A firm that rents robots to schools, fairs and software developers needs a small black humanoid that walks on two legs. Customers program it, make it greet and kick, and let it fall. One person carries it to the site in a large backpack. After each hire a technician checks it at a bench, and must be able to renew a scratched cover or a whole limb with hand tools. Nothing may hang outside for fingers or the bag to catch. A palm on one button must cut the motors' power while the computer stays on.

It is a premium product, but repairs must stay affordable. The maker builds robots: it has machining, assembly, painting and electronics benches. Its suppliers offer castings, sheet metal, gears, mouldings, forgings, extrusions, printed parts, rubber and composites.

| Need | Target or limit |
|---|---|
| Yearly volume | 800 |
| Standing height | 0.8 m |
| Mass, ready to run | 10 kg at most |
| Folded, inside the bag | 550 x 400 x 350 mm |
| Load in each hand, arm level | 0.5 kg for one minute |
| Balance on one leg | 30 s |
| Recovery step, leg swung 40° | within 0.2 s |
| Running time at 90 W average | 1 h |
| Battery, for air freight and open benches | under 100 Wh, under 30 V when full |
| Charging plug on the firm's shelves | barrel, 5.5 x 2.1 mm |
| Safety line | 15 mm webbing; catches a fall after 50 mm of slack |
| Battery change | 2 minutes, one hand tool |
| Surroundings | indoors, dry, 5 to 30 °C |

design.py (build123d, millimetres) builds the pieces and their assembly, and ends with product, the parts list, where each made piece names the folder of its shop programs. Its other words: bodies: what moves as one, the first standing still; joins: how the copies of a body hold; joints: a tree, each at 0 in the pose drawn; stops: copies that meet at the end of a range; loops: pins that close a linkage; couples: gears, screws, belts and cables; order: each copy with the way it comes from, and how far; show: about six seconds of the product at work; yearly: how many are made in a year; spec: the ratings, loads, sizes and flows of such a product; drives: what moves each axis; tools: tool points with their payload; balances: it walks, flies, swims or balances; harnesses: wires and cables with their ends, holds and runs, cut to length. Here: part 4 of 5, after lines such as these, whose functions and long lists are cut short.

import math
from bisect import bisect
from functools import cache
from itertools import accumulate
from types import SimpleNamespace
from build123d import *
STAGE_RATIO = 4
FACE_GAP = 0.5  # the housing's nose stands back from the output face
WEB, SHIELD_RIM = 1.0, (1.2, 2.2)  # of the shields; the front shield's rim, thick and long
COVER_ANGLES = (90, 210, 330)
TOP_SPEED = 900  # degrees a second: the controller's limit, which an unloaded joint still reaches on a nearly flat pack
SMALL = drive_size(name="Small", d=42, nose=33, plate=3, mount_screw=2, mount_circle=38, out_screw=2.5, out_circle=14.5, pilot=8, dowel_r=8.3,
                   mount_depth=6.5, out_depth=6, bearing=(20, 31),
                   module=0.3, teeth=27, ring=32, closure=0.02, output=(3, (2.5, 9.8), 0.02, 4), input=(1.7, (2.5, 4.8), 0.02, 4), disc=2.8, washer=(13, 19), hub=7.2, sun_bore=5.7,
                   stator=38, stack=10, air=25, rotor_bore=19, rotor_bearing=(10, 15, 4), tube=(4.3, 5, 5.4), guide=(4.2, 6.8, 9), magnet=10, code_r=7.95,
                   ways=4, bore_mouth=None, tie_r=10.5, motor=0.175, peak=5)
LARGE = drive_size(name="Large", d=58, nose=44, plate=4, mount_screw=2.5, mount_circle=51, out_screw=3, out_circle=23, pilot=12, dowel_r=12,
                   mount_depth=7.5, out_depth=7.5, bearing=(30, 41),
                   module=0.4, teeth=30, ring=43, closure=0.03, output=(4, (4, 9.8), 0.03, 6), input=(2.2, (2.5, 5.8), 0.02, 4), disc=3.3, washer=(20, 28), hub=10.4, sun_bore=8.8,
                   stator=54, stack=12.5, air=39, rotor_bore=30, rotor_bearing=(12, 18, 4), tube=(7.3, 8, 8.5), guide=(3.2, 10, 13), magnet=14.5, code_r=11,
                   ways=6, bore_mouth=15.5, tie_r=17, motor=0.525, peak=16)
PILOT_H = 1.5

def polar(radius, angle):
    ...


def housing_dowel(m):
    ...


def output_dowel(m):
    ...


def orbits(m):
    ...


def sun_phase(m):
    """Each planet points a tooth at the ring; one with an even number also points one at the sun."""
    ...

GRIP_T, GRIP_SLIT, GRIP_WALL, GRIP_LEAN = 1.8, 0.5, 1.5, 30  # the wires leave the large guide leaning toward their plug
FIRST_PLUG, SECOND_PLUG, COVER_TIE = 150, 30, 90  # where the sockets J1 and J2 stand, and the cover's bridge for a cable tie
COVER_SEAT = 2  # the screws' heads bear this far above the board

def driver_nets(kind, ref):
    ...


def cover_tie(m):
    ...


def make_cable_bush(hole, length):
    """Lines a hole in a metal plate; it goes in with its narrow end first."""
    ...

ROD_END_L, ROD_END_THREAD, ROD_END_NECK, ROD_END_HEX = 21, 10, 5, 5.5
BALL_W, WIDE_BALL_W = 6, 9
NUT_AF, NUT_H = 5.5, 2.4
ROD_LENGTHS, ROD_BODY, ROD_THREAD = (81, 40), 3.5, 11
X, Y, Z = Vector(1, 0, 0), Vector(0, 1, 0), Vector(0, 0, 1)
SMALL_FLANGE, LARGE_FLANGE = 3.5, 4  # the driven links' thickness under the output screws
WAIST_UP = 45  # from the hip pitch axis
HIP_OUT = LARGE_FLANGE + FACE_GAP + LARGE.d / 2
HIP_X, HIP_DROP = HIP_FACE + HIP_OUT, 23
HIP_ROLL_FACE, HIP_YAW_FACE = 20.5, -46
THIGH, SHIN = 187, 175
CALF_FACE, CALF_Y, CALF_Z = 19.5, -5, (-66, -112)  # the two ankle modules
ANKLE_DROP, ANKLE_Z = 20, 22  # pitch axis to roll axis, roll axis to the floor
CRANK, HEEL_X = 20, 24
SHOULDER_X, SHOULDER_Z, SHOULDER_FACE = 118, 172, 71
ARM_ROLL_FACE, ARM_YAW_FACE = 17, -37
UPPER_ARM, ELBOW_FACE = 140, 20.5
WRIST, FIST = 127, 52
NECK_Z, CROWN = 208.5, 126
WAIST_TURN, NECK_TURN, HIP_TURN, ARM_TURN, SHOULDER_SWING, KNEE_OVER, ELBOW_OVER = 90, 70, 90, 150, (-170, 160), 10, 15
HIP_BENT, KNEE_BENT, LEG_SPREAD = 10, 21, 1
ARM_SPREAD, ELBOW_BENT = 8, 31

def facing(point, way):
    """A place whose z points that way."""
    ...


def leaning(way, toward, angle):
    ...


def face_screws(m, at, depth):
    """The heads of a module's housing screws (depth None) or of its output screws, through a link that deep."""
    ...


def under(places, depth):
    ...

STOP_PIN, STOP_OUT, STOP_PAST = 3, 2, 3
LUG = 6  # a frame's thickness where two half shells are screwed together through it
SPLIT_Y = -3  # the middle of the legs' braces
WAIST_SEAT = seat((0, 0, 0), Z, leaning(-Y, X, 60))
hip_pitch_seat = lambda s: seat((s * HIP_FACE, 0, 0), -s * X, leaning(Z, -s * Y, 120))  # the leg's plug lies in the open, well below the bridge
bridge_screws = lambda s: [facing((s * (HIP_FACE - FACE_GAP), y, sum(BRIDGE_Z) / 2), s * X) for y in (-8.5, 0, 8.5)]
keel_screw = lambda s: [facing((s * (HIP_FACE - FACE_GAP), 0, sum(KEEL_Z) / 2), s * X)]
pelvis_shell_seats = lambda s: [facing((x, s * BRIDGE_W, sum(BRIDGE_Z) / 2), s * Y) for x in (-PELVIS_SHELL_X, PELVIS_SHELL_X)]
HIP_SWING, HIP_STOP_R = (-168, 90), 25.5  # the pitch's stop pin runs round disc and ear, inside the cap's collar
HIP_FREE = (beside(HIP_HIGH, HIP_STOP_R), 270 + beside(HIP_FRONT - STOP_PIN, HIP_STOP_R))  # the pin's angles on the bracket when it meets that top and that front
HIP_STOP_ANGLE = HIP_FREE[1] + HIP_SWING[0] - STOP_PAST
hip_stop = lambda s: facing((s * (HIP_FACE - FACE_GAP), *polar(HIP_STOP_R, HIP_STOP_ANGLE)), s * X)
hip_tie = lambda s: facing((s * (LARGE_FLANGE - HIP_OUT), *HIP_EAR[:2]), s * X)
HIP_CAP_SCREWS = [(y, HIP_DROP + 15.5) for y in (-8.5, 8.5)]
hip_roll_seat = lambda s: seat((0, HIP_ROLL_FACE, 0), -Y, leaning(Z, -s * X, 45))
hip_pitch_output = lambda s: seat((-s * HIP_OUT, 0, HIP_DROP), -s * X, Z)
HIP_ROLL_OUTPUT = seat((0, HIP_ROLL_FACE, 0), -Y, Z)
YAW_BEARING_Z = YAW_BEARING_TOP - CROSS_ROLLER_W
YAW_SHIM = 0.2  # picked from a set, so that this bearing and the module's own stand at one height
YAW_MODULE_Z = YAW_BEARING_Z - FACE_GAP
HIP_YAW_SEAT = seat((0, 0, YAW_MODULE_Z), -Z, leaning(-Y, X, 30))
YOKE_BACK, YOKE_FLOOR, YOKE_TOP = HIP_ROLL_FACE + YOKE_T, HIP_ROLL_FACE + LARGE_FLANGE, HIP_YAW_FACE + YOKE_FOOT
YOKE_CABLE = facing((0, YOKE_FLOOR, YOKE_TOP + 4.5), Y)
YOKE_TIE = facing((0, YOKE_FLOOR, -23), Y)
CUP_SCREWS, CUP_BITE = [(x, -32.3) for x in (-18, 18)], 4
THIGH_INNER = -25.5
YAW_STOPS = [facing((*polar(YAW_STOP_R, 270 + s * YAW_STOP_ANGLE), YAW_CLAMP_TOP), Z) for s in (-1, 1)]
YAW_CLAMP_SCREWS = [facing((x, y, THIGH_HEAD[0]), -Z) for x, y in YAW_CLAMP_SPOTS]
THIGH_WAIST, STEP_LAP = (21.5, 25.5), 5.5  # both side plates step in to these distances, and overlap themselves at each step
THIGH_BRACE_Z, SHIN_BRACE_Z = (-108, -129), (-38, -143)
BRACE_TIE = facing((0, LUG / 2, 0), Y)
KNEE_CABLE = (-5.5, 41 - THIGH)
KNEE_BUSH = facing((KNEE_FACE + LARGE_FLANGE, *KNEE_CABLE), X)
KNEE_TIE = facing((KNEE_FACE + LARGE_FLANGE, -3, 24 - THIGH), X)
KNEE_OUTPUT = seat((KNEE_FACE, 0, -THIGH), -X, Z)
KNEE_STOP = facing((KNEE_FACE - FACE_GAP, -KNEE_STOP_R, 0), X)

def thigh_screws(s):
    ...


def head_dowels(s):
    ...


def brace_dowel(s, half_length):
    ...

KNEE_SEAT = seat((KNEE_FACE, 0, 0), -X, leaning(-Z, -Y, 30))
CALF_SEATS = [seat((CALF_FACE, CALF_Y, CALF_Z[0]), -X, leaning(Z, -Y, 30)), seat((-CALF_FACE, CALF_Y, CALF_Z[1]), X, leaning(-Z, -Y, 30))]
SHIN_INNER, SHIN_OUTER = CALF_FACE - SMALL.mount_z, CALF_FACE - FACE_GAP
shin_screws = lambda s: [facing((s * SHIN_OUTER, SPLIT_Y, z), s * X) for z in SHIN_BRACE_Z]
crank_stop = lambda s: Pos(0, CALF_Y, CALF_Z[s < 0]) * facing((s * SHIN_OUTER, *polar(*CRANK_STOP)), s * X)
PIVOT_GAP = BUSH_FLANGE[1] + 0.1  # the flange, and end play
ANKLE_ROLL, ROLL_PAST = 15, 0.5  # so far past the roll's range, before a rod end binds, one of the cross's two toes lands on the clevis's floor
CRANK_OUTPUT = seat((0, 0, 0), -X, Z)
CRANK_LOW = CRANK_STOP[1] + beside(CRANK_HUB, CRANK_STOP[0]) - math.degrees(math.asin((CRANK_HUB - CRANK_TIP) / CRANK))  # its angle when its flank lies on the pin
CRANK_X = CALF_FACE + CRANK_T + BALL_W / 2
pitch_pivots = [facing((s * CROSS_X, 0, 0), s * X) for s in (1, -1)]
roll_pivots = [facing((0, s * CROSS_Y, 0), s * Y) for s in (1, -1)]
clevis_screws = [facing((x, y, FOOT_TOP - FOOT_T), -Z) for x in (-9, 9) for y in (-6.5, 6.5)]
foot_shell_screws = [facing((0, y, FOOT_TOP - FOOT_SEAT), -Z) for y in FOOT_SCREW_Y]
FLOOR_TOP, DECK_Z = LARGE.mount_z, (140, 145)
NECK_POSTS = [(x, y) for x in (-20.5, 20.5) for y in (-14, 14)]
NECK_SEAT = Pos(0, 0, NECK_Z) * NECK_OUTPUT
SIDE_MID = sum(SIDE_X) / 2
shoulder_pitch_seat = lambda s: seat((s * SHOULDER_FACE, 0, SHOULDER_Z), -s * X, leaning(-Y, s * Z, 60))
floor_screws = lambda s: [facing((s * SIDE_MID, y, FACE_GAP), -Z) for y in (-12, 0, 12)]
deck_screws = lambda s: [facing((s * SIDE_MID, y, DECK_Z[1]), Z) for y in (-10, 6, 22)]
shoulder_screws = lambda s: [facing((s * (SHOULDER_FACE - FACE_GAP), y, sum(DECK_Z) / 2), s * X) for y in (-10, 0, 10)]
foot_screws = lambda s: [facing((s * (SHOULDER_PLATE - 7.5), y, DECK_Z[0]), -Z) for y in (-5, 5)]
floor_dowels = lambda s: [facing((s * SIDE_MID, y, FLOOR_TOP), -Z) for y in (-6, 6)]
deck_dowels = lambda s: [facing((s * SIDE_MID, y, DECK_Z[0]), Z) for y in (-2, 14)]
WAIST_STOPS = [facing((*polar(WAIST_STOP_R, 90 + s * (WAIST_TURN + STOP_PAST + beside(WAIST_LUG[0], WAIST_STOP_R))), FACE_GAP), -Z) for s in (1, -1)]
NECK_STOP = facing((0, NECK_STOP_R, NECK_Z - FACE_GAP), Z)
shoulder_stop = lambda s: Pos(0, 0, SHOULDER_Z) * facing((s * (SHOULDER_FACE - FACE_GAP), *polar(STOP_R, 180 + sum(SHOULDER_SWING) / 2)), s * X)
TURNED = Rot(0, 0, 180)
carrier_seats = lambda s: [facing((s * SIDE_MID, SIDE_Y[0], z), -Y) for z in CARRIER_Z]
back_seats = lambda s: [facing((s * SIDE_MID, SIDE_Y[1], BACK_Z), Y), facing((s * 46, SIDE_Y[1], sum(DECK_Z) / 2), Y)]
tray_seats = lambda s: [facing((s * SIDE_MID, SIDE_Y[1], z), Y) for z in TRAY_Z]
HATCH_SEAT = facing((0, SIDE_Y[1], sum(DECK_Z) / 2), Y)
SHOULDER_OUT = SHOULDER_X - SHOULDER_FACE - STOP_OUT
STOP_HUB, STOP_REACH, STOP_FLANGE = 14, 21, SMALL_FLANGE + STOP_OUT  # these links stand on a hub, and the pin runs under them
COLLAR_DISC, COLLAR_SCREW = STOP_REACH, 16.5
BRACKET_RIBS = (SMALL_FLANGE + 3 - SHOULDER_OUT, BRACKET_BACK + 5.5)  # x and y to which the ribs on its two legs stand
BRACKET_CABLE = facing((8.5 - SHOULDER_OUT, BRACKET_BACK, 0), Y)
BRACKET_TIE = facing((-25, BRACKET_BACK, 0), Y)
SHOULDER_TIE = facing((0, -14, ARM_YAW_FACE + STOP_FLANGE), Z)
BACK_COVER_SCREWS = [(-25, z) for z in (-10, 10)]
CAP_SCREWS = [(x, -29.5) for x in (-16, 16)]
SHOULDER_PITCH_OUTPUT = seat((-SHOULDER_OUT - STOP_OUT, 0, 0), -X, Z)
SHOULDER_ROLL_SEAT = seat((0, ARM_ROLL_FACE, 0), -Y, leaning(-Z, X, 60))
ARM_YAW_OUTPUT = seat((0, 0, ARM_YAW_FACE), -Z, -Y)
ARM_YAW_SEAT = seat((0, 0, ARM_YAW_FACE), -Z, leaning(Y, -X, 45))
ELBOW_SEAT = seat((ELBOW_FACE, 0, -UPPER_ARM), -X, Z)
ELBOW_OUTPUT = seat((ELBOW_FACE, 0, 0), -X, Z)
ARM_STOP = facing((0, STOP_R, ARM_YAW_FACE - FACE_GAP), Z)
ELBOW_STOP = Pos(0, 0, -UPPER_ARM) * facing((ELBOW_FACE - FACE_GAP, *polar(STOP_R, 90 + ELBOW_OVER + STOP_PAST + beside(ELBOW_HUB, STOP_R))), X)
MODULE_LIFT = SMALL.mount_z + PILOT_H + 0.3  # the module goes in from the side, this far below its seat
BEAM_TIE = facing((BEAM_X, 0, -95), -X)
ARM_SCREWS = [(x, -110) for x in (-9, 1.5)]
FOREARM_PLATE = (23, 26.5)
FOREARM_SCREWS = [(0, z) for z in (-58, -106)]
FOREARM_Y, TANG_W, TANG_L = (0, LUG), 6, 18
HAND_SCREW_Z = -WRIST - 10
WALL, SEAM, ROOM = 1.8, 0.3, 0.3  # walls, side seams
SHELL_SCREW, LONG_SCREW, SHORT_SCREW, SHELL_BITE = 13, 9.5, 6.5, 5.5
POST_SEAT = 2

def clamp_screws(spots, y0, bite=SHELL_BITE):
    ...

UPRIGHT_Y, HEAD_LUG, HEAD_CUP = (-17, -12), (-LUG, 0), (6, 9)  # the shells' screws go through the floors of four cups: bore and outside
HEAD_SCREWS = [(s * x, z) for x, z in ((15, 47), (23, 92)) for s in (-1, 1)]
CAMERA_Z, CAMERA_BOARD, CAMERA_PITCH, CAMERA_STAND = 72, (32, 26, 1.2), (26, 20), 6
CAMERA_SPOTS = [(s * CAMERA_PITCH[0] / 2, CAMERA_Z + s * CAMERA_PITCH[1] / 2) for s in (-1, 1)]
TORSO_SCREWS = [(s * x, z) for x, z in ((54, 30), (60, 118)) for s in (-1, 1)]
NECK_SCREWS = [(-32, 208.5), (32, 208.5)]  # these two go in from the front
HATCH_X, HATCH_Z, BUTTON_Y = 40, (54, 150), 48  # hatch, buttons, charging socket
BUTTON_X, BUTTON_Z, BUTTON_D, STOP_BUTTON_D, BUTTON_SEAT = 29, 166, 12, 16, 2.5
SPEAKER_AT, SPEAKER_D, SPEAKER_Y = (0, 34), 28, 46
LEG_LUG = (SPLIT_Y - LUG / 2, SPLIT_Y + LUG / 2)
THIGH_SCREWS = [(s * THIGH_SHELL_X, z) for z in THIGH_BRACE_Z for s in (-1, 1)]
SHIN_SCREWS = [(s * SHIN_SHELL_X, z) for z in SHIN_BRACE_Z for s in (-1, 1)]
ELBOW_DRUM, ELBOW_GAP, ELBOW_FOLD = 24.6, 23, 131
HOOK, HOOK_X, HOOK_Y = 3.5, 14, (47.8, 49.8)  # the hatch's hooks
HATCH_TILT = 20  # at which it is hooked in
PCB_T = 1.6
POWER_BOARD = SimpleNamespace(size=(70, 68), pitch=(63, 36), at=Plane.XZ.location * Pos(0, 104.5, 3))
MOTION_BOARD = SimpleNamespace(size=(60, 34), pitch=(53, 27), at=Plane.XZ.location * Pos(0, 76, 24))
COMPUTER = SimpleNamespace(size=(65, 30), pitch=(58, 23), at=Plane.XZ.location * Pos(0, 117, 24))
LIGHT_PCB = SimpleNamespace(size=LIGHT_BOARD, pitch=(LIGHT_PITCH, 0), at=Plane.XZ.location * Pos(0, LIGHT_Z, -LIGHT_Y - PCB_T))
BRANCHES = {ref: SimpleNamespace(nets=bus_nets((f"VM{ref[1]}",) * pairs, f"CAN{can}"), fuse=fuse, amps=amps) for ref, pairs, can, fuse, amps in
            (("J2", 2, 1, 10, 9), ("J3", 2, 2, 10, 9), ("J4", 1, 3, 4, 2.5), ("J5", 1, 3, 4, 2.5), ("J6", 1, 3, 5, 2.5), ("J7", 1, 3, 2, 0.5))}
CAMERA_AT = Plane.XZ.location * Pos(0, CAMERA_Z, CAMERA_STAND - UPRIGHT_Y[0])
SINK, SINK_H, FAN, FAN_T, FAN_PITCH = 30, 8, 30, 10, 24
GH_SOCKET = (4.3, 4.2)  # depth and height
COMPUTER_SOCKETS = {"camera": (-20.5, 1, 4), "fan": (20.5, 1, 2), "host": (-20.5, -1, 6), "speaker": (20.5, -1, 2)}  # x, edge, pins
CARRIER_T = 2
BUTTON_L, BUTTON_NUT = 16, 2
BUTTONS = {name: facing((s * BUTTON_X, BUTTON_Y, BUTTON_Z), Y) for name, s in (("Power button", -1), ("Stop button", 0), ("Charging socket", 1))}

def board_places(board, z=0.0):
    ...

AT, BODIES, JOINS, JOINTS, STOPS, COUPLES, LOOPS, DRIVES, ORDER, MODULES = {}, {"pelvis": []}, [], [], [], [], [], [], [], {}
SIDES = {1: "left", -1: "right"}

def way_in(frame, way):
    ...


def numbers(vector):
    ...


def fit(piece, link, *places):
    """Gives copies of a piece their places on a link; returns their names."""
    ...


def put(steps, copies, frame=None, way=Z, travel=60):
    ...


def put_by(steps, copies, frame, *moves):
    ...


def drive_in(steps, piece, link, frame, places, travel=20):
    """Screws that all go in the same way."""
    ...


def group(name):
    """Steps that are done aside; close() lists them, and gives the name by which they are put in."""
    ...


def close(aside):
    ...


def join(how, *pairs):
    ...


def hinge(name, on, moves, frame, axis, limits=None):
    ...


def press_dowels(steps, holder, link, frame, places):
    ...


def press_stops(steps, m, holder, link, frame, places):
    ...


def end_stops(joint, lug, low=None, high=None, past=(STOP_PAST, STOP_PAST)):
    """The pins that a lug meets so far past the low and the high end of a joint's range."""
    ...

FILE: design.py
def module(joint, m, case, output, at, out, sense):
    """A drive module with its housing at "at" on the link "case", and its carrier at "out" on the link "output".
    sense is 1 where a positive angle of the joint turns the carrier right-handed about the module's z in its housing, else -1."""
    rotor_link, input_link = f"{joint} rotor", f"{joint} input carrier"
    part = lambda piece, link, *places: fit(f"{m.name} {piece}", link, *places)
    up = lambda frame, z: frame * Pos(0, 0, z)
    sun_at = lambda z: up(out, z) * Rot(0, 0, sun_phase(m))
    rotor_seats = [up(at, m.front_z + m.boss - m.rotor_bearing[2]), up(at, m.rear_z + WEB - m.boss)]

    flange = group(f"{joint} carrier")
    carrier = put(flange["steps"], part("carrier", output, out))
    pins = put(flange["steps"], part("planet pin", output, *[up(out * o, m.output.pin_z) for o in orbits(m)]), out)
    press_dowels(flange["steps"], carrier, output, out, [output_dowel(m)])
    tube = put(flange["steps"], part("wire tube", output, out), out)
    inner, outer = part("output bearing inner ring", output, up(out, m.bearing_z)), part("output bearing outer ring", case, up(at, m.bearing_z))
    put(flange["steps"], inner + outer, out, -Z)

    middle = group(input_link)
    spider = put(middle["steps"], part("input carrier", input_link, up(out, m.output.end)))
    input_pins = put(middle["steps"], part("input planet pin", input_link, *[up(out * o, m.input.pin_z) for o in orbits(m)]), out)
    output_sun = put(middle["steps"], part("output sun", input_link, sun_at(m.output.planet_z)), out, -Z)

    spindle = group(f"{joint} rotor")
    shaft = put(spindle["steps"], part("rotor shaft", rotor_link, out))
    rotor = put(spindle["steps"], part("rotor", rotor_link, out), out)
    put(spindle["steps"], part("seal", rotor_link, up(out, m.seal_z)), out, -Z)
    inners, outers = part("rotor bearing inner ring", rotor_link, *rotor_seats), part("rotor bearing outer ring", case, *rotor_seats)
    for k, way in enumerate((-Z, Z)):
        put(spindle["steps"], [inners[k], outers[k]], out, way)
    sun = put(spindle["steps"], part("sun", rotor_link, sun_at(m.input.planet_z)), out, -Z)

    unit = group(joint)
    steps = unit["steps"]

    def planets(name, step, on, drive, way):
        """A stage's planets on the link "on", which the joint "drive" turns that way against the ring."""
        for k, orbit in enumerate(orbits(m), 1):
            link, place = f"{joint} {name} planet {k}", up(out * orbit, step.planet_z)
            aside = group(link)
            planet = put(aside["steps"], part(f"{name} planet", link, place))
            join("press", (put(aside["steps"], part(f"{name} planet bush", link, place), place), planet))
            put(steps, close(aside), at)
            hinge(link, on, link, place, Z)
            COUPLES.append({"follows": link, "drive": drive, "ratio": -way * m.ring_teeth / m.teeth, "between": planet + ring, "planet": True})
        return planet

    housing = put(steps, part("housing", case, at))
    press_dowels(steps, housing, case, at, [housing_dowel(m)])
    put(steps, close(flange), at)
    ring = put(steps, part("ring gear", case, out), at)
    output_planet = planets("output", m.output, output, joint, sense)
    put(steps, close(middle), at)
    hinge(input_link, case, input_link, up(at, m.output.end), Z)
    COUPLES.append({"follows": input_link, "drive": joint, "ratio": sense * STAGE_RATIO, "between": output_sun + output_planet, "planet": True})
    input_planet = planets("input", m.input, input_link, input_link, 1)
    cover = group(f"{joint} front shield")
    front = put(cover["steps"], part("front shield", case, up(at, m.front_z)))
    washer = put(cover["steps"], part("thrust washer", case, up(at, m.input.end)), at, -Z)
    put(steps, close(cover), at)
    stator = put(steps, part("stator", case, at), at)
    put(steps, close(spindle), at)
    rear = put(steps, part("rear shield", case, up(at, m.rear_z + WEB) * Rot(180, 0, 0)), at)
    code_wheel = put(steps, part("code wheel", rotor_link, up(at, m.code_z)), at)
    magnet = put(steps, part("output magnet", output, up(at, m.magnet_z)), at)
    board = put(steps, fit(f"{'Knee' if joint.endswith('knee') else m.name} driver board", case, up(at, m.board_z)), at)
    guide = put(steps, fit(f"{'Waist' if joint == 'waist' else m.name} wire guide", case, up(at, m.board_z)), at)
    lid = put(steps, part("rear cover", case, up(at, m.cover_z)), at)
    drive_in(steps, "Cover screw", case, at, [Pos(*polar(m.cover_r, a), m.cover_z + COVER_SEAT) for a in COVER_ANGLES])
    clamp = put(steps, part("clamp ring", output, out), at, -Z)

    join("press", (inner, carrier), (front + rear, housing), (sun + inners, shaft))
    join("press", (pins + tube, carrier), (input_pins, spider), (ring, housing))  # the ring is shrunk in; all with retaining compound
    join("glue", (clamp, carrier), (magnet, tube), (stator + outer, housing), (rotor + code_wheel, shaft), (outers, front + rear), (output_sun, spider), (washer, front), (guide, board))
    join("solder", (stator, board))
    hinge(rotor_link, case, rotor_link, up(at, m.stack_z), Z)
    COUPLES.append({"follows": rotor_link, "drive": input_link, "ratio": STAGE_RATIO, "between": sun + input_planet, "planet": True})
    MODULES[joint] = SimpleNamespace(m=m, case=case, output=output, at=at, out=out, housing=housing[0], board=board[0], guide=guide[0], cover=lid[0], motor=stator + rotor, group=close(unit))
    return MODULES[joint]


def axis(joint, m, on, moves, frame, way, limits, at, out, in_child=False, speed=TOP_SPEED, peak=None):
    """A driven joint and its module, whose housing is on the parent link unless in_child. peak: a torque to which its driver is limited."""
    hinge(joint, on, moves, frame, way, limits)
    sense = round(way_in(frame, way).dot(way_in(at, Z))) * (-1 if in_child else 1)
    unit = module(joint, m, *((moves, on) if in_child else (on, moves)), at, out, sense)
    DRIVES.append({"joint": joint, "by": unit.motor, "rated": min(m.rated, peak or m.peak), "peak": peak or m.peak, "speed": speed, "brake": False})
    return unit


def mount(steps, unit, *moves):
    """The module goes into its plate from behind, and is screwed on from the output's side."""
    put_by(steps, unit.group, unit.at, *moves) if moves else put(steps, unit.group, unit.at)
    drive_in(steps, "Screw M2x8" if unit.m is SMALL else "Screw M2.5x10", unit.case, unit.at, face_screws(unit.m, Location(), None))


def couple(steps, unit, depth, travel=20):
    """The driven link's screws."""
    screw = "Screw M3x10" if unit.m is LARGE else f"Screw M2.5x{2 * math.ceil(depth / 2 + 2)}"
    drive_in(steps, screw, unit.output, unit.out, face_screws(unit.m, Location(), depth), travel)


def put_braces(steps, piece, link, frame, half_length, heights):
    """Each with its two dowels, onto the plate on the +x side."""
    for k, z in enumerate(heights, 1):
        aside, at = group(f"{link} brace {k}"), frame * Pos(0, SPLIT_Y, z)
        brace = put(aside["steps"], fit(piece, link, at))
        for s in SIDES:
            press_dowels(aside["steps"], brace, link, at, [brace_dowel(s, half_length)])
        put(steps, close(aside), frame, -X)


def line_hole(steps, plate, link, at):
    """The bush in a plate's hole for a cable."""
    join("glue", (put(steps, fit("Cable bush", link, at), at, Z, 15), plate))


# Each lines the pilot hole as far as the module's pilot: the module, and the link's thickness there
OUTPUT_BUSHES = {"Small output bush": (SMALL, SMALL_FLANGE), "Large output bush": (LARGE, LARGE_FLANGE), "Shoulder bush": (SMALL, STOP_FLANGE), "Yoke bush": (SMALL, YOKE_TOP - YAW_MODULE_Z)}


def make_output_bush(piece):
    m, depth = OUTPUT_BUSHES[piece]
    return make_cable_bush(m.pilot, depth - PILOT_H)


def line_output(steps, plate, unit, piece=None):
    """The bush in the driven link's pilot hole, where the cable leaves the module's tube."""
    piece = piece or f"{unit.m.name} output bush"
    at = unit.out * Pos(0, 0, -OUTPUT_BUSHES[piece][1]) * Rot(180, 0, 0)
    bush = put(steps, fit(piece, unit.output, at), at, Z, 15)
    join("glue", (bush, plate))
    return bush


def close_shell(name, link, frame, spots, y0, bite=SHELL_BITE):
    put(ORDER, fit(f"{name} front", link, frame), frame, -Y, 80)
    put(ORDER, fit(f"{name} back", link, frame), frame, Y, 80)
    drive_in(ORDER, "Shell screw", link, frame, clamp_screws(spots, y0, bite), 60)


def leg_frames(s, pelvis):
    pitch = pelvis * Pos(s * HIP_X, 0, 0) * Rot(-HIP_BENT, 0, 0)
    hip = pitch * Pos(0, 0, -HIP_DROP)
    thigh = hip * Rot(0, -s * LEG_SPREAD, 0)
    shin = thigh * Pos(0, 0, -THIGH) * Rot(KNEE_BENT, 0, 0)
    cross = shin * Pos(0, 0, -SHIN) * Rot(HIP_BENT - KNEE_BENT, 0, 0)
    return SimpleNamespace(pitch=pitch, hip=hip, thigh=thigh, shin=shin, cross=cross, foot=cross * Pos(0, 0, -ANKLE_DROP) * Rot(0, s * LEG_SPREAD, 0))


def arm_frames(s):
    shoulder = TORSO * Pos(s * SHOULDER_X, 0, SHOULDER_Z)
    upper = shoulder * Rot(0, -s * ARM_SPREAD, 0)
    forearm = upper * Pos(0, 0, -UPPER_ARM) * Rot(-ELBOW_BENT, 0, 0)
    return SimpleNamespace(shoulder=shoulder, bracket=shoulder * Rot(0, 90 - 90 * s, 0), upper=upper, forearm=forearm, hand=forearm * Pos(0, 0, -WRIST))


PELVIS = Pos(0, 0, ANKLE_Z - leg_frames(1, Location()).foot.position.Z)
TORSO = PELVIS * Pos(0, 0, WAIST_UP)
HEAD = TORSO * Pos(0, 0, NECK_Z)
LEGS = {s: leg_frames(s, PELVIS) for s in SIDES}
ARMS = {s: arm_frames(s) for s in SIDES}


def pushrod(steps, s, k):
    """The upper (k = 0) or lower ankle module's crank and rod."""
    f, side, hand = LEGS[s], SIDES[s], 1 - 2 * k
    name = f"{side} {('upper', 'lower')[k]}"
    crank_link, rod_link = f"{name} crank", f"{name} rod"
    centre = f.shin * Pos(hand * CALF_FACE, CALF_Y, CALF_Z[k])
    heel = f.foot * Pos(hand * HEEL_X, CRANK, ANKLE_DROP)
    tip = lambda angle: centre * Rot(angle, 0, 0) * Pos(hand * (CRANK_X - CALF_FACE), CRANK, 0)
    length = math.hypot(CRANK_X - HEEL_X, CALF_Y, SHIN + CALF_Z[k])
    angle = 0.0
    for _ in range(12):
        angle -= math.degrees(((tip(angle).position - heel.position).length - length) / CRANK)
    crank = centre * Rot(angle, 0, 0) * Rot(0, 180 * k, 0)
    hinge(crank_link, f"{side} shin", crank_link, centre, X)
    unit = module(crank_link, SMALL, f"{side} shin", crank_link, f.shin * CALF_SEATS[k], crank * CRANK_OUTPUT, -hand)
    joints = [f"{side} ankle pitch", f"{side} ankle roll"]
    # Both motors add up on either axis; the drivers limit the roll.
    DRIVES.append({"joint": joints[k], "with": joints[1 - k], "by": unit.motor, "rated": 2 * SMALL.rated, "peak": (2 * SMALL.peak, 6)[k], "speed": 860, "brake": False})

    def finish(stop):
        arm = put(steps, fit("Crank", crank_link, crank), crank, X)
        STOPS.append({"joint": crank_link, "at": round(CRANK_LOW - angle, 1), "between": [*arm, stop]})
        couple(steps, unit, SMALL_FLANGE)
        along = (tip(angle).position - heel.position).normalized()
        across = way_in(f.shin, X) - along * way_in(f.shin, X).dot(along)
        top = Plane(tip(angle).position, x_dir=across, z_dir=along).location
        bottom = top * Pos(0, 0, -length) * Rot(180, 0, 0)
        rod = group(rod_link)
        put(rod["steps"], fit(("Long pushrod", "Short pushrod")[k], rod_link, top * Pos(0, 0, (ROD_LENGTHS[k] - length) / 2)))
        outward = Rot(0, hand * 90, 0)
        for end, eye, link, ball in ((top, "Rod end", crank_link, tip(angle)), (bottom, "Heel rod end", f"{side} foot", heel)):
            put(rod["steps"], fit("Lock nut", rod_link, end * Pos(0, 0, -ROD_END_L - NUT_H)), end, Z, 20)
            put(rod["steps"], fit(eye, rod_link, end) + fit(f"{eye} ball", link, ball * outward), end, Z, 20)
        put(steps, close(rod), f.shin, hand * X)
        drive_in(steps, "Crank screw", crank_link, tip(angle) * outward, [Pos(0, 0, BALL_W / 2)])
        drive_in(steps, "Heel screw", f"{side} foot", heel * outward, [Pos(0, 0, WIDE_BALL_W / 2)])
        JOINTS.append({"name": rod_link, "type": "ball", "on": crank_link, "moves": rod_link, "at": numbers(top.position), "axis": numbers(way_in(f.shin, X))})
        LOOPS.append({"between": [rod_link, f"{side} foot"], "type": "ball", "at": numbers(heel.position), "axis": numbers(way_in(f.foot, X))})

    return unit, finish


def build_leg(s):
    f, side = LEGS[s], SIDES[s]
    hip, yoke, thigh, shin, cross, foot = (f"{side} {link}" for link in ("hip", "hip yoke", "thigh", "shin", "ankle cross", "foot"))
    # Under an upright torso the controller ends the forward swing at 122 degrees from the straight stance, short of the torso's lower corner
    pitch = axis(f"{side} hip pitch", LARGE, "pelvis", hip, f.pitch, X, [HIP_BENT + end for end in HIP_SWING], PELVIS * hip_pitch_seat(s), f.hip * hip_pitch_output(s))
    roll = axis(f"{side} hip roll", LARGE, hip, yoke, f.hip, -s * Y, (-15 - LEG_SPREAD, 100 - LEG_SPREAD), f.hip * hip_roll_seat(s), f.thigh * HIP_ROLL_OUTPUT)
    yaw = axis(f"{side} hip yaw", SMALL, yoke, thigh, f.thigh * HIP_YAW_SEAT, -Z, (-HIP_TURN, HIP_TURN), f.thigh * HIP_YAW_SEAT, f.thigh * HIP_YAW_SEAT, True)
    knee = axis(f"{side} knee", LARGE, thigh, shin, f.shin, X, (-KNEE_OVER - KNEE_BENT, 139 - KNEE_BENT), f.shin * KNEE_SEAT, f.thigh * KNEE_OUTPUT, True)
    hinge(f"{side} ankle pitch", shin, cross, f.cross, X, (KNEE_BENT - HIP_BENT - 39, KNEE_BENT - HIP_BENT + 39))
    # The pushrods leave the full roll from 30 degrees toe up to 14 toe down; 11 each way in the deepest crouch and 7 on tiptoe, where the controller narrows it
    hinge(f"{side} ankle roll", cross, foot, f.foot, s * Y, (-ANKLE_ROLL - LEG_SPREAD, ANKLE_ROLL - LEG_SPREAD))
    leg = group(f"{side} leg")
    steps = leg["steps"]
    (upper, upper_rod), (lower, lower_rod) = pushrod(steps, s, 0), pushrod(steps, s, 1)
    bush_seat = Rot(180, 0, 0) * Pos(0, 0, -PIVOT_GAP)

    ankle = group(f"{side} ankle")
    clevis = put(ankle["steps"], fit("Ankle clevis", foot, f.foot))
    for at in roll_pivots:
        join("press", (put_by(ankle["steps"], fit("Pivot bush", foot, f.foot * at * bush_seat), f.foot, -6 * way_in(at, Z), 40 * X), clevis))
    end_stops(f"{side} ankle roll", put(ankle["steps"], fit("Ankle cross", cross, f.cross), f.foot, Z), *clevis, *clevis, (ROLL_PAST, ROLL_PAST))
    for at in roll_pivots:
        drive_in(ankle["steps"], "Pivot screw", cross, f.cross * Pos(0, 0, -ANKLE_DROP), [at], 30)
    shoe = group(foot)
    plate = put(shoe["steps"], fit("Foot", foot, f.foot))
    put(shoe["steps"], fit("Foot shell", foot, f.foot), f.foot, Z)
    drive_in(shoe["steps"], "Board screw", foot, f.foot, foot_shell_screws)
    put(ankle["steps"], close(shoe), f.foot, -Z)
    drive_in(ankle["steps"], "Screw M3x10", foot, f.foot, clevis_screws)
    join("glue", (put(ankle["steps"], fit("Sole", foot, f.foot * Pos(0, 0, -ANKLE_Z)), f.foot, -Z), plate))

    cheek = group(f"{side} shin cheek")
    pin = put(cheek["steps"], fit("Shin cheek", shin, f.shin))
    lower_stop, = press_stops(cheek["steps"], SMALL, pin, shin, f.shin, [crank_stop(-1)])
    mount(cheek["steps"], lower)
    plate = put(steps, fit("Shin plate", shin, f.shin))
    for aside, holder, at in zip((steps, cheek["steps"]), (plate, pin), pitch_pivots):
        place = f.shin * Pos(0, 0, -SHIN) * at
        join("press", (put(aside, fit("Pivot bush", shin, place * bush_seat), place, -Z, 20), holder))
    knee_stop = press_stops(steps, LARGE, plate, shin, f.shin, [KNEE_STOP])
    upper_stop, = press_stops(steps, SMALL, plate, shin, f.shin, [crank_stop(1)])
    mount(steps, knee)
    mount(steps, upper)
    put_braces(steps, "Shin brace", shin, f.shin, SHIN_INNER, SHIN_BRACE_Z)
    drive_in(steps, "Screw M3x8", shin, f.shin, shin_screws(1))
    put(steps, close(cheek), f.shin, -X)
    drive_in(steps, "Screw M3x8", shin, f.shin, shin_screws(-1))
    put(steps, close(ankle), f.shin, -Z)
    for at in pitch_pivots:
        drive_in(steps, "Pivot screw", cross, f.cross, [at], 30)
    upper_rod(upper_stop)
    lower_rod(lower_stop)

    top = group(f"{side} thigh head")
    head = put(top["steps"], fit("Thigh head", thigh, f.thigh))
    for hand in SIDES:
        press_dowels(top["steps"], head, thigh, f.thigh, head_dowels(hand))
    mount(top["steps"], yaw)
    ring = group(f"{side} yaw clamp")
    yaw_stops = press_stops(ring["steps"], SMALL, put(ring["steps"], fit("Hip yaw clamp", thigh, f.thigh)), thigh, f.thigh, YAW_STOPS)
    hanger, place = group(yoke), f.thigh * Pos(0, 0, YAW_BEARING_Z)
    angle = put(hanger["steps"], fit("Hip yoke", yoke, f.thigh))
    put(hanger["steps"], close(ring), place, -Z)
    rings = put(hanger["steps"], fit("Hip yaw bearing inner ring", yoke, place) + fit("Hip yaw bearing outer ring", thigh, place), place, -Z)
    join("press", (rings[:1], angle))
    line_hole(hanger["steps"], angle, yoke, f.thigh * YOKE_CABLE)
    line_output(hanger["steps"], angle, yaw, "Yoke bush")
    line_output(hanger["steps"], angle, roll)
    put(top["steps"], fit("Hip yaw shim", thigh, place * Pos(0, 0, -YAW_SHIM)), place)
    put(top["steps"], close(hanger), f.thigh, Z)
    couple(top["steps"], yaw, YOKE_TOP - YAW_MODULE_Z, 25)
    drive_in(top["steps"], "Cap screw M2.5x20", thigh, f.thigh, YAW_CLAMP_SCREWS, 25)
    end_stops(f"{side} hip yaw", angle, *yaw_stops)
    plate = put(steps, fit("Knee plate", thigh, f.thigh), f.thigh, X)
    line_hole(steps, plate, thigh, f.thigh * KNEE_BUSH)
    line_output(steps, plate, knee)
    couple(steps, knee, LARGE_FLANGE)
    end_stops(f"{side} knee", plate, low=knee_stop[0])
    put(steps, close(top), f.thigh, -X, 70)
    put_braces(steps, "Thigh brace", thigh, f.thigh, THIGH_WAIST[0], THIGH_BRACE_Z)
    drive_in(steps, "Screw M3x8", thigh, f.thigh, thigh_screws(1))
    cheek, place = group(f"{side} knee cheek"), f.thigh * facing((THIGH_INNER, 0, -THIGH), -X)
    support = put(cheek["steps"], fit("Knee cheek", thigh, f.thigh))
    rings = put(cheek["steps"], fit("Knee bearing inner ring", shin, place) + fit("Knee bearing outer ring", thigh, place), place, -Z)
    join("press", (rings[1:], support))
    put(steps, close(cheek), f.thigh, -X)
    drive_in(steps, "Screw M3x8", thigh, f.thigh, thigh_screws(-1))

    cheek = group(f"{side} hip plate")
    holder = put(cheek["steps"], fit("Hip plate", "pelvis", PELVIS * Rot(0, 0, 90 - 90 * s)))
    pitch_stop, = press_stops(cheek["steps"], LARGE, holder, "pelvis", PELVIS, [hip_stop(s)])
    mount(cheek["steps"], pitch)
    put(ORDER, close(cheek), PELVIS, s * X)
    drive_in(ORDER, "Screw M3x10", "pelvis", PELVIS, bridge_screws(s))
    if s > 0:
        put(ORDER, fit("Pelvis keel", "pelvis", PELVIS), PELVIS, -Z)
    drive_in(ORDER, "Screw M3x10", "pelvis", PELVIS, keel_screw(s))
    bracket = put(ORDER, fit(f"{side.title()} hip bracket", hip, f.hip), f.hip, s * X)
    line_output(ORDER, bracket, pitch)
    couple(ORDER, pitch, LARGE_FLANGE)
    end_stops(f"{side} hip pitch", bracket, pitch_stop, pitch_stop, (STOP_PAST, round(HIP_STOP_ANGLE - HIP_FREE[0] - HIP_SWING[1], 1)))
    mount(ORDER, roll)
    put(ORDER, close(leg), f.hip, Y, 100)
    couple(ORDER, roll, LARGE_FLANGE)


def clothe_leg(s):
    f, side = LEGS[s], SIDES[s]
    put(ORDER, fit(f"{side.title()} hip cap", f"{side} hip", f.hip), f.hip, -Y, 80)
    drive_in(ORDER, "Cap screw M2x5", f"{side} hip", f.hip, [facing((s * (LARGE_FLANGE + POST_SEAT - HIP_OUT), y, z), s * X) for y, z in HIP_CAP_SCREWS])
    close_shell("Hip cup", f"{side} hip yoke", f.thigh, CUP_SCREWS, HIP_ROLL_FACE, CUP_BITE)
    close_shell("Calf shell", f"{side} shin", f.shin, SHIN_SCREWS, LEG_LUG[0])
    close_shell("Thigh shell", f"{side} thigh", f.thigh, THIGH_SCREWS, LEG_LUG[0])


def build_arm(s):
    f, side = ARMS[s], SIDES[s]
    bracket, cap, upper, forearm = (f"{side} {link}" for link in ("shoulder bracket", "shoulder", "upper arm", "forearm"))
    pitch = MODULES[f"{side} shoulder pitch"]
    roll = axis(f"{side} shoulder roll", SMALL, bracket, cap, f.shoulder, -s * Y, (-15 - ARM_SPREAD, 140 - ARM_SPREAD), f.upper * SHOULDER_ROLL_SEAT, f.bracket * SHOULDER_ROLL_SEAT, True)
    yaw = axis(f"{side} arm yaw", SMALL, cap, upper, f.upper * ARM_YAW_SEAT, -Z, (-ARM_TURN, ARM_TURN), f.upper * ARM_YAW_SEAT, f.upper * ARM_YAW_OUTPUT, True)
    elbow = axis(f"{side} elbow", SMALL, upper, forearm, f.forearm, X, (ELBOW_BENT - ELBOW_FOLD, ELBOW_BENT + ELBOW_OVER), f.upper * ELBOW_SEAT, f.forearm * ELBOW_OUTPUT)
    arm = group(f"{side} arm")
    steps = arm["steps"]
    frame = put(steps, fit("Arm frame", upper, f.upper))
    (yaw_stop,), (elbow_stop,) = (press_stops(steps, SMALL, frame, upper, f.upper, [at]) for at in (ARM_STOP, ELBOW_STOP))
    mount(steps, yaw, MODULE_LIFT * Z, 60 * way_in(ARM_YAW_SEAT.inverse(), -X))
    mount(steps, elbow)
    end_stops(f"{side} elbow", put(steps, fit("Forearm link", forearm, f.forearm), f.forearm, X), high=elbow_stop)
    couple(steps, elbow, FOREARM_PLATE[1] - ELBOW_FACE)
    angle = put(steps, fit("Shoulder frame", cap, f.upper), f.upper, Z)
    line_output(steps, angle, yaw, "Shoulder bush")
    couple(steps, yaw, STOP_FLANGE)
    end_stops(f"{side} arm yaw", angle, yaw_stop, yaw_stop)
    mount(steps, roll)
    angle = put(ORDER, fit("Shoulder bracket", bracket, f.bracket), f.bracket, X)
    line_hole(ORDER, angle, bracket, f.bracket * BRACKET_CABLE)
    line_output(ORDER, angle, pitch, "Shoulder bush")
    line_output(ORDER, angle, roll)
    couple(ORDER, pitch, STOP_FLANGE)
    end_stops(f"{side} shoulder pitch", angle, pitch.stop, pitch.stop)
    put(ORDER, fit(f"{side.title()} shoulder collar", bracket, f.bracket), f.bracket, X)
    drive_in(ORDER, "Cap screw M2x5", bracket, f.bracket, [facing((SMALL_FLANGE + POST_SEAT - SHOULDER_OUT, 0, k * COLLAR_SCREW), X) for k in (-1, 1)])
    put(ORDER, close(arm), f.shoulder, -Y, 120)
    couple(ORDER, roll, SMALL_FLANGE)


def clothe_arm(s):
    f, side = ARMS[s], SIDES[s]
    put(ORDER, fit(f"{side.title()} shoulder cap", f"{side} shoulder", f.upper), f.upper, -Y, 80)
    drive_in(ORDER, "Long board screw", f"{side} shoulder", f.upper, [facing((x, ARM_ROLL_FACE - FACE_GAP, z), Y) for x, z in CAP_SCREWS])
    put(ORDER, fit("Shoulder back cover", f"{side} shoulder bracket", f.bracket), f.bracket, Y)
    drive_in(ORDER, "Cap screw M2x5", f"{side} shoulder bracket", f.bracket, [facing((x, BRACKET_RIBS[1] + POST_SEAT, z), Y) for x, z in BACK_COVER_SCREWS])
    close_shell("Arm shell", f"{side} upper arm", f.upper, ARM_SCREWS, -LUG / 2)
    close_shell("Forearm shell", f"{side} forearm", f.forearm, FOREARM_SCREWS, FOREARM_Y[0])
    put(ORDER, fit(f"{side.title()} fist", f"{side} forearm", f.hand), f.hand, -Z)
    drive_in(ORDER, "Cap screw M3x10", f"{side} forearm", f.forearm, [facing((0, FOREARM_Y[1] + 4, HAND_SCREW_Z), Y)], 30)


def screw_board(steps, piece, board, frame=TORSO):
    name = put(steps, fit(piece, "torso", frame * board.at), frame * board.at, Z, 40)
    drive_in(steps, "Board screw", "torso", frame, board_places(board, PCB_T))
    return name


def build_torso():
    waist = axis("waist", LARGE, "pelvis", "torso", TORSO, Z, (-WAIST_TURN, WAIST_TURN), TORSO * WAIST_SEAT, TORSO * WAIST_SEAT, True, speed=860, peak=8)
    neck_seat = TORSO * NECK_SEAT
    neck = axis("neck", SMALL, "torso", "head", HEAD, Z, (-NECK_TURN, NECK_TURN), neck_seat, neck_seat, speed=340, peak=1)
    floor = put(ORDER, fit("Torso floor", "torso", TORSO))
    waist_stops = press_stops(ORDER, LARGE, floor, "torso", TORSO, WAIST_STOPS)
    mount(ORDER, waist)
    for s, side in SIDES.items():
        wall = group(f"{side} torso side")
        plate = put(wall["steps"], fit("Torso side", "torso", TORSO * Pos((s - 1) * SIDE_MID, 0, 0)))
        for places in (floor_dowels(s), deck_dowels(s)):
            press_dowels(wall["steps"], plate, "torso", TORSO, places)
        put(ORDER, close(wall), TORSO, Z)
        drive_in(ORDER, "Screw M2.5x10", "torso", TORSO, floor_screws(s))
    bridge = put(ORDER, fit("Pelvis bridge", "pelvis", PELVIS), PELVIS, -Z)
    line_output(ORDER, bridge, waist)
    couple(ORDER, waist, LARGE_FLANGE)
    end_stops("waist", bridge, *waist_stops)

    deck = group("deck")
    put(deck["steps"], fit("Torso deck", "torso", TORSO))
    put(deck["steps"], fit("Neck standoff", "torso", *[TORSO * Pos(x, y, DECK_Z[1]) for x, y in NECK_POSTS]), TORSO, Z)
    drive_in(deck["steps"], "Screw M3x10", "torso", TORSO, [facing((x, y, DECK_Z[0]), -Z) for x, y in NECK_POSTS])
    put(ORDER, close(deck), TORSO, Z)
    for s in SIDES:
        drive_in(ORDER, "Screw M2.5x10", "torso", TORSO, deck_screws(s))
    top = group("neck plate")
    neck_stop, = press_stops(top["steps"], SMALL, put(top["steps"], fit("Neck plate", "torso", TORSO)), "torso", TORSO, [NECK_STOP])
    mount(top["steps"], neck)
    put(ORDER, close(top), TORSO, Z)
    drive_in(ORDER, "Screw M3x8", "torso", TORSO, [facing((x, y, NECK_Z - FACE_GAP), Z) for x, y in NECK_POSTS])
    for s, side in SIDES.items():
        unit = axis(f"{side} shoulder pitch", SMALL, "torso", f"{side} shoulder bracket", ARMS[s].shoulder, X, SHOULDER_SWING, TORSO * shoulder_pitch_seat(s), ARMS[s].bracket * SHOULDER_PITCH_OUTPUT)
        plate = group(f"{side} shoulder plate")
        holder = put(plate["steps"], fit("Shoulder plate", "torso", TORSO * Rot(0, 0, 90 - 90 * s)))
        unit.stop, = press_stops(plate["steps"], SMALL, holder, "torso", TORSO, [shoulder_stop(s)])
        mount(plate["steps"], unit)
        put(ORDER, close(plate), TORSO, s * X)
        drive_in(ORDER, "Screw M2.5x8", "torso", TORSO, shoulder_screws(s))
        drive_in(ORDER, "Screw M3x10", "torso", TORSO, foot_screws(s))

    supply = group("power board")
    board = put(supply["steps"], fit("Power board", "torso", TORSO * POWER_BOARD.at))
    join("solder", (put(supply["steps"], fit("Battery plug", "torso", TORSO), TORSO, Y), board))
    tray = group("tray")
    put(tray["steps"], fit("Battery tray", "torso", TORSO))
    put(tray["steps"], close(supply), TORSO, -Y)
    drive_in(tray["steps"], "Board screw", "torso", TORSO, board_places(POWER_BOARD, PCB_T))
    put(ORDER, close(tray), TORSO, Y)
    drive_in(ORDER, "Cap screw M2.5x8", "torso", TORSO, under(tray_seats(1) + tray_seats(-1), -POST_SEAT))

    end_stops("neck", put(ORDER, fit("Head carrier", "head", HEAD), HEAD, Z), neck_stop, neck_stop)
    couple(ORDER, neck, SMALL_FLANGE, 30)
    put(ORDER, fit("Camera", "head", HEAD * CAMERA_AT), HEAD, -Y)
    drive_in(ORDER, "Board screw", "head", HEAD * CAMERA_AT, [Pos(x, z - CAMERA_Z, CAMERA_BOARD[2]) for x, z in CAMERA_SPOTS])

def close_torso():
    put(ORDER, fit("Electronics carrier", "torso", TORSO), TORSO, -Y)
    drive_in(ORDER, "Cap screw M2.5x8", "torso", TORSO, under(carrier_seats(1) + carrier_seats(-1), -CARRIER_T))
    screw_board(ORDER, "Motion board", MOTION_BOARD)
    screw_board(ORDER, "Computer", COMPUTER)
    fan = TORSO * COMPUTER.at * Pos(0, 0, PCB_T + SINK_H)
    put(ORDER, fit("Fan", "torso", fan), fan)
    drive_in(ORDER, "Cap screw M2.5x14", "torso", fan, [Pos(s * FAN_PITCH / 2, s * FAN_PITCH / 2, FAN_T) for s in (-1, 1)])

    front = group("chest")
    shell = put(front["steps"], fit("Torso shell front", "torso", TORSO))
    join("glue", (put(front["steps"], fit("Light bar", "torso", TORSO), TORSO, Y), shell))
    put(front["steps"], fit("Light board", "torso", TORSO * LIGHT_PCB.at), TORSO, Y)
    drive_in(front["steps"], "Board screw", "torso", TORSO, [at * Rot(180, 0, 0) for at in board_places(LIGHT_PCB)])
    back = group("back")
    shell = put(back["steps"], fit("Torso shell back", "torso", TORSO))
    join("glue", (put(back["steps"], fit("Speaker", "torso", TORSO * facing((SPEAKER_AT[0], SPEAKER_Y, SPEAKER_AT[1]), Y)), TORSO, -Y), shell))
    for name in BUTTONS:
        button = TORSO * BUTTONS[name]
        put(back["steps"], fit(name, "torso", button), button)
        put(back["steps"], fit("Stop button nut" if name == "Stop button" else "Button nut", "torso", button * Pos(0, 0, -BUTTON_SEAT - BUTTON_NUT)), button, -Z)
    put(ORDER, close(back), TORSO, Y, 90)
    drive_in(ORDER, "Cap screw M2.5x8", "torso", TORSO, under(back_seats(1) + back_seats(-1), -POST_SEAT), 40)
    put(ORDER, close(front), TORSO, -Y, 90)
    drive_in(ORDER, "Shell screw", "torso", TORSO, clamp_screws(TORSO_SCREWS, 0), 60)
    drive_in(ORDER, "Shell screw", "torso", TORSO * TURNED, clamp_screws(NECK_SCREWS, 0), 60)
    put(ORDER, fit("Battery", "torso", TORSO), TORSO, Y)
    put_by(ORDER, fit("Hatch", "torso", TORSO), TORSO, 5 * leaning(Z, Y, HATCH_TILT), 40 * Y)
    ORDER[-1]["turn"] = {"at": numbers((TORSO * Pos(0, HOOK_Y[1] + WALL, HATCH_Z[0])).position), "axis": [1, 0, 0], "angle": -HATCH_TILT}
    drive_in(ORDER, "Cap screw M2.5x8", "torso", TORSO, under([HATCH_SEAT], -POST_SEAT), 40)


build_torso()
for side_ in SIDES:
    build_leg(side_)
for side_ in SIDES:
    build_arm(side_)
for side_, half_ in ((-1, "front"), (1, "back")):
    put(ORDER, fit(f"Pelvis shell {half_}", "pelvis", PELVIS), PELVIS, side_ * Y, 80)
    drive_in(ORDER, "Cap screw M2.5x8", "pelvis", PELVIS, under(pelvis_shell_seats(side_), -POST_SEAT), 40)
for side_ in SIDES:
    clothe_leg(side_)
    clothe_arm(side_)
close_torso()
close_shell("Head shell", "head", HEAD, HEAD_SCREWS, HEAD_LUG[0])
join("glue", (put(ORDER, fit("Visor", "head", HEAD), HEAD, -Y), ["Head shell front-1"]))


def copies(piece, shape):
    return [at * shape for at in AT[piece]]


# ---------------------------------------------------------------- wiring
# Pack: 21.6 V (18 to 25.2), about 4 A in walking, 30 A fuse. It is charged in place through the socket on the back: 25.2 V, 2 A, 3 A fuse and diode.
# 5 V from the power board's converter, with a 2 A fuse before and after it, behind the power button and on during a stop: motion board, computer, fan, camera and light.
# Motor rail, 21.6 V behind both buttons and the motion board's HOLD line, which drops on a fault, a lost radio link or a stop by radio.
# Each leg takes 9 A without end and 18 A for a second (slow fuse 10 A), each arm 2.5 A (4 A), the waist 2.5 A (5 A), the neck 0.5 A (2 A).
# Every contact by which the rail leaves a large driver has its own slow fuse of 6 A, so each single wire and contact in a leg is guarded.
# A large driver takes 12 A from the rail at most, a small one 4 A, and an ankle's two 6 A between them; at a standstill the peak torques take 6 A and 2 A.
# The motion board keeps each branch within its current.
# Each driver holds its board and housing under 80 C by the thermistor on the board, and its winding under 130 C by adding the rise that it works out from the current.
# Each motor is soldered to its own driver board, which carries both its encoders; there are no brakes.
# When the rail drops, each driver shorts its motor's windings through its lower transistors, which a charge kept on the board holds on.
# Motor rail, CAN pair and ground go from driver to driver through the hollow axes: CAN 1 left leg, CAN 2 right leg, CAN 3 the rest. Down to the knee, rail and ground have two wires and contacts each.
# The wires are fine-stranded and lie loose and slack, to bear the joints' twist. Only each data pair is twisted, by itself
# A limb parts at its feed's plug, and comes off with its first module and that module's plate, so no loom is unpinned.
# The buttons reach the power board's J9 and the charging socket its J10; fan, camera and speaker plug into the computer.
HARNESSES = []
HEAVY_WIRE, MEDIUM_WIRE, ARM_WIRE, CAN_WIRE, SIGNAL_WIRE = "AWG20 PTFE flex", "AWG22 PTFE flex", "AWG24 PTFE flex", "AWG26 PTFE flex", "AWG28 PTFE"
BUS_CONTACT = {"amps": 6.5, "mm2": 0.53}  # Molex Pico-Lock 2.0, for AWG20 to AWG26
COLOURS = ("red", "black", "yellow", "green", "white", "blue", "orange", "brown", "violet", "grey", "pink")


def points(frame, *spots):
    return [numbers((frame * Pos(spot)).position) for spot in spots]


def port(joint, ref, **more):
    return {"board": MODULES[joint].board, "ref": ref, **BUS_CONTACT, **more}


def end_on(copy, by, frame, at, out, row=X, **more):
    return {"on": copy, "by": by, "at": points(frame, at)[0], "out": numbers(way_in(frame, out)), "row": numbers(way_in(frame, row)), **more}


def glued(copy, frame, at, along, **more):
    return {"by": "glue", "on": copy, "at": points(frame, at)[0], "along": numbers(way_in(frame, along)), **more}


def tied(copy, frame, bridge, along, off=1.5, **more):
    return {"tie": copy, "at": points(frame * bridge, (0, 0, off))[0], "along": numbers(way_in(frame, along)), **more}


def gripped(copy, frame, at, along, **more):
    return {"by": copy, "at": points(frame, at)[0], "along": numbers(way_in(frame, along)), **more}


def guided(joint, lean=GRIP_LEAN, **more):
    """In a large module's grommet."""
    unit = MODULES[joint]
    return gripped(unit.guide, unit.at, (0, 0, unit.m.board_z + GRIP_T / 2), leaning(Z, Vector(*polar(1, SECOND_PLUG)), lean), **more)


def on_cover(joint, off, **more):
    unit = MODULES[joint]
    return tied(unit.cover, unit.at * Pos(0, 0, unit.m.cover_z) * cover_tie(unit.m), Location(), X, off, **more)


def bore(joint):
    """The way through a module's wire tube, from its driver board to its output face."""
    unit = MODULES[joint]
    return points(unit.at, (0, 0, unit.m.tube_end / 2), (0, 0, 0))


def through(joint):
    """The same from the cover on, where the wires lie free in the guide."""
    unit = MODULES[joint]
    return points(unit.at, (0, 0, unit.m.cover_z + 1)) + bore(joint)


def branched(name, after, ends, runs, wires, cover=None):
    """A run goes from an end's name or a hold, by points and holds, to the next; each stretch gets its free length from LENGTHS."""
    lengths = iter(LENGTHS[name.removeprefix("left ").removeprefix("right ")])
    holds = list({id(stop): stop for run in runs for stop in run if isinstance(stop, dict)}.values())
    named = lambda stop: f"h{holds.index(stop) + 1}" if isinstance(stop, dict) else stop
    via = lambda run: [word for stop in run[:-1] for word in ([stop] if isinstance(stop, list) else [named(stop), next(lengths)])] + [named(run[-1])]
    HARNESSES.append({"name": name, "after": after, "ends": ends, "holds": {named(hold): hold for hold in holds},
                      "runs": [{"via": via(run), **({"cover": cover} if cover else {})} for run in runs], "wires": wires})


def harness(name, after, start, end, way, wires, cover=None):
    """One run from plug to plug."""
    branched(name, after, {"a": start, "b": end}, [["a", *way, "b"]], wires, cover)


def contacts(end):
    return BRANCHES[end["ref"]].nets if end["board"] == "Power board-1" else driver_nets(end["board"].split()[0], end["ref"])


def bus(ends, a, b, wire, amps, pairs=None, can=True):
    """Between two of these ends: rail and ground on the given pairs of contacts, counted from the outside, or on as many as both sockets have; and the CAN pair."""
    here, there = contacts(ends[a]), contacts(ends[b])
    pairs = pairs or range(min(len(here), len(there)) // 2 - 1)
    one = lambda i, j, *rest: [here[i] if here[i] == there[j] else f"{here[i]}>{there[j]}", f"{a}.{i + 1}", f"{b}.{j + 1}", *rest]
    supply = [each for k in pairs for each in (one(k, k, f"{wire} red", amps / len(pairs)), one(len(here) - 1 - k, len(there) - 1 - k, f"{wire} black", amps / len(pairs)))]
    return supply + [one(len(here) // 2 - k, len(there) // 2 - k, f"{CAN_WIRE} {colour}", 0.05) for k, colour in ((1, "yellow"), (0, "green")) if can]


def chain(name, after, start, end, way, wire, amps):
    """Supply and CAN, from socket to socket."""
    harness(name, after, start, end, way, bus({"a": start, "b": end}, "a", "b", wire, amps))


def feed(name, ref, end, way):
    """Plugged into the power board while that is on the bench."""
    chain(name, "Power board-1", power_port(ref, **BUS_CONTACT), {**end, "after": "@tray"}, way, MEDIUM_WIRE, BRANCHES[ref].amps)


def signals(*nets):
    return [[net, f"a.{k}", f"b.{k}", f"{SIGNAL_WIRE} {colour}", amps] for k, ((net, amps), colour) in enumerate(zip(nets, COLOURS), 1)]


def power_port(ref, **more):
    return {"board": "Power board-1", "ref": ref, **KEYED, **more}


def computer_port(name):
    x, edge, pins = COMPUTER_SOCKETS[name]
    return end_on("Computer-1", f"JST GH {pins}", TORSO * COMPUTER.at, (x, edge * COMPUTER.size[1] / 2, PCB_T + GH_SOCKET[1] / 2), edge * Y, edge * X, **KEYED)


LENGTHS = {"leg feed": [80, 60, 30, 66, 60, 30, 66], "hip pitch to roll": [14, 70, 16], "hip roll to knee": [15, 66, 112, 55, 22, 60, 60, 70, 14], "knee to calf": [32], "calf": [57],
           "arm feed": [55], "shoulder pitch to roll": [50, 96, 85, 45], "shoulder roll to yaw": [41, 86, 50], "upper arm": [60], "waist feed": [55], "neck feed": [26, 85], "buttons": [65, 70, 90], "charger": [70, 70],
           "link": [45], "host": [45], "light": [34, 95], "fan": [45], "speaker": [75, 100], "camera": [27, 125, 39]}
THREADED = {"fitted_in_place": True}
KEYED = {"keyed": "by its place and its cable's length"}


def wire_leg(s):
    f, side, n = LEGS[s], SIDES[s], (3 - s) // 2
    pitch, roll, yaw, knee, upper, lower = (f"{side} {name}" for name in ("hip pitch", "hip roll", "hip yaw", "knee", "upper crank", "lower crank"))
    chain(f"{side} hip pitch to roll", f"@{pitch}", port(pitch, "J2"), port(roll, "J1", after=f"@{roll}", **THREADED),
          [guided(pitch), *bore(pitch), *points(f.hip, (-s * 27, -2, 21.5), (-s * 26, -9, 19.5)), tied(f"{side.title()} hip bracket-1", f.hip, hip_tie(s), -Y, 1.8, after=f"@{roll}"),
           *points(f.hip, (-s * 26.5, -23, 20.5))], MEDIUM_WIRE, 8)
    # One supply pair goes through the yaw module's small sockets, and the other past them.
    head, leg = {"after": f"@{side} thigh head"}, {"after": f"@{side} leg"}
    ends = {"a": port(roll, "J2", **leg, **THREADED), "in": port(yaw, "J2", **head, **THREADED), "out": port(yaw, "J1", **head, **THREADED), "b": port(knee, "J2")}
    high, low = (tied(f"Thigh brace-{2 * n - 2 + k}", f.thigh, Pos(0, SPLIT_Y, z) * BRACE_TIE, -Z, 1.8, after=f"@{side} thigh brace {k}") for k, z in enumerate(THIGH_BRACE_Z, 1))
    branched(f"{side} hip roll to knee", f"@{knee}", ends,
             [["a", guided(roll, 0, **leg), *bore(roll), *points(f.thigh, (0, 26.5, -6)), tied(f"Hip yoke-{n}", f.thigh, YOKE_TIE, -Z, 1.8, **leg),
               *points(f.thigh, (0, 22, -35.5), (0, 8, -37.5), (0, 0, -47)), *through(yaw)[::-1], high],
              [high, *points(f.thigh, (1, 7, -117), (4, 17, -114), (9, 21, -102), (11.5, 20, -95)), "in"], [high, low],
              ["out", *points(f.thigh, (11.5, -20, -95), (6, -20, -106), (1, -10, -117), (0, -1, -119.5)), low],
              [low, *points(f.thigh, (5, 1, -139), (12, -4, -145), (20, *KNEE_CABLE), (29, -5, KNEE_CABLE[1] - 5)), tied(f"Knee plate-{n}", f.thigh, KNEE_TIE, -Z, 1.8, after=f"Knee plate-{n}"),
               *points(f.thigh, (30.5, 0, 6 - THIGH)), *bore(knee)[::-1], guided(knee), "b"]],
             bus(ends, "a", "in", MEDIUM_WIRE, 3.5) + bus(ends, "out", "b", MEDIUM_WIRE, 3) + bus(ends, "a", "b", MEDIUM_WIRE, 3.5, [1], can=False))
    chain(f"{side} knee to calf", f"@{side} shin brace 2", port(knee, "J1"), port(upper, "J1"), points(f.shin, (-18, -17, -36)), HEAVY_WIRE, 4)
    chain(f"{side} calf", f"@{side} shin cheek", port(upper, "J2"), port(lower, "J2"),
          points(f.shin, (-17, -17.2, -87.2), (-10, -19, -88.5), (0, -22, -89), (10, -19, -89.5), (17, -17.2, -90.8)), HEAVY_WIRE, 2)


def wire_arm(s):
    f, side, n = ARMS[s], SIDES[s], (3 - s) // 2
    pitch, roll, yaw, elbow = (f"{side} {name}" for name in ("shoulder pitch", "shoulder roll", "arm yaw", "elbow"))
    upper_socket, lower_socket = ("J1", "J2")[::s]
    feed(f"{side} arm feed", f"J{n + 3}", port(pitch, lower_socket), points(TORSO, (s * 22, -5.6, 149), (s * 26, -9, 155), (s * 28, -18, 153), (s * 33, -17, 149)))
    arm = {"after": f"@{side} arm"}
    chain(f"{side} shoulder pitch to roll", f"@{pitch}", port(pitch, upper_socket), port(roll, "J2", **arm, **THREADED),
          [*points(TORSO, (s * 31, -14, 194), (s * 29, -21, 188), (s * 28.5, -22, 177)), on_cover(pitch, 1.3),
           *points(TORSO, (s * 27.5, -3, SHOULDER_Z)), *through(pitch), *points(f.bracket, (-38.5, 5, 0), (-37.5, 16, 0), (-34.5, 22.5, 0)),
           tied(f"Shoulder bracket-{n}", f.bracket, BRACKET_TIE, X, after=f"Shoulder bracket-{n}"), *points(f.bracket, (-5, 24, 0)), *through(roll)[::-1],
           *points(f.upper, (0, -26.5, -4)), on_cover(roll, 1.3, **arm), *points(f.upper, (-2, -25, -19), (-10, -23, -23), (-19, -20.5, -17))], ARM_WIRE, 2)
    chain(f"{side} shoulder roll to yaw", f"@{roll}", port(roll, "J1"), port(yaw, "J2", **THREADED),
          [*points(f.upper, (19.5, -20, -15), (14, -21, -23), (4, -21, -29)), tied(f"Shoulder frame-{n}", f.upper, SHOULDER_TIE, Y), *points(f.upper, (0, -3, -29)), *through(yaw)[::-1],
           *points(f.upper, (0.5, 0, -84)), tied(f"Arm frame-{n}", f.upper, BEAM_TIE, -Z, 1.3), *points(f.upper, (3, -5, -102), (-2, -14, -98), (-5, -19.5, -86), (-5.6, -21, -78))], ARM_WIRE, 1.5)
    chain(f"{side} upper arm", f"@{elbow}", port(yaw, "J1"), port(elbow, "J1"), points(f.upper, (-16, 16, -76), (-16, 16, -83), (-16, 9, -98), (-16.5, 2, -113)), ARM_WIRE, 1)
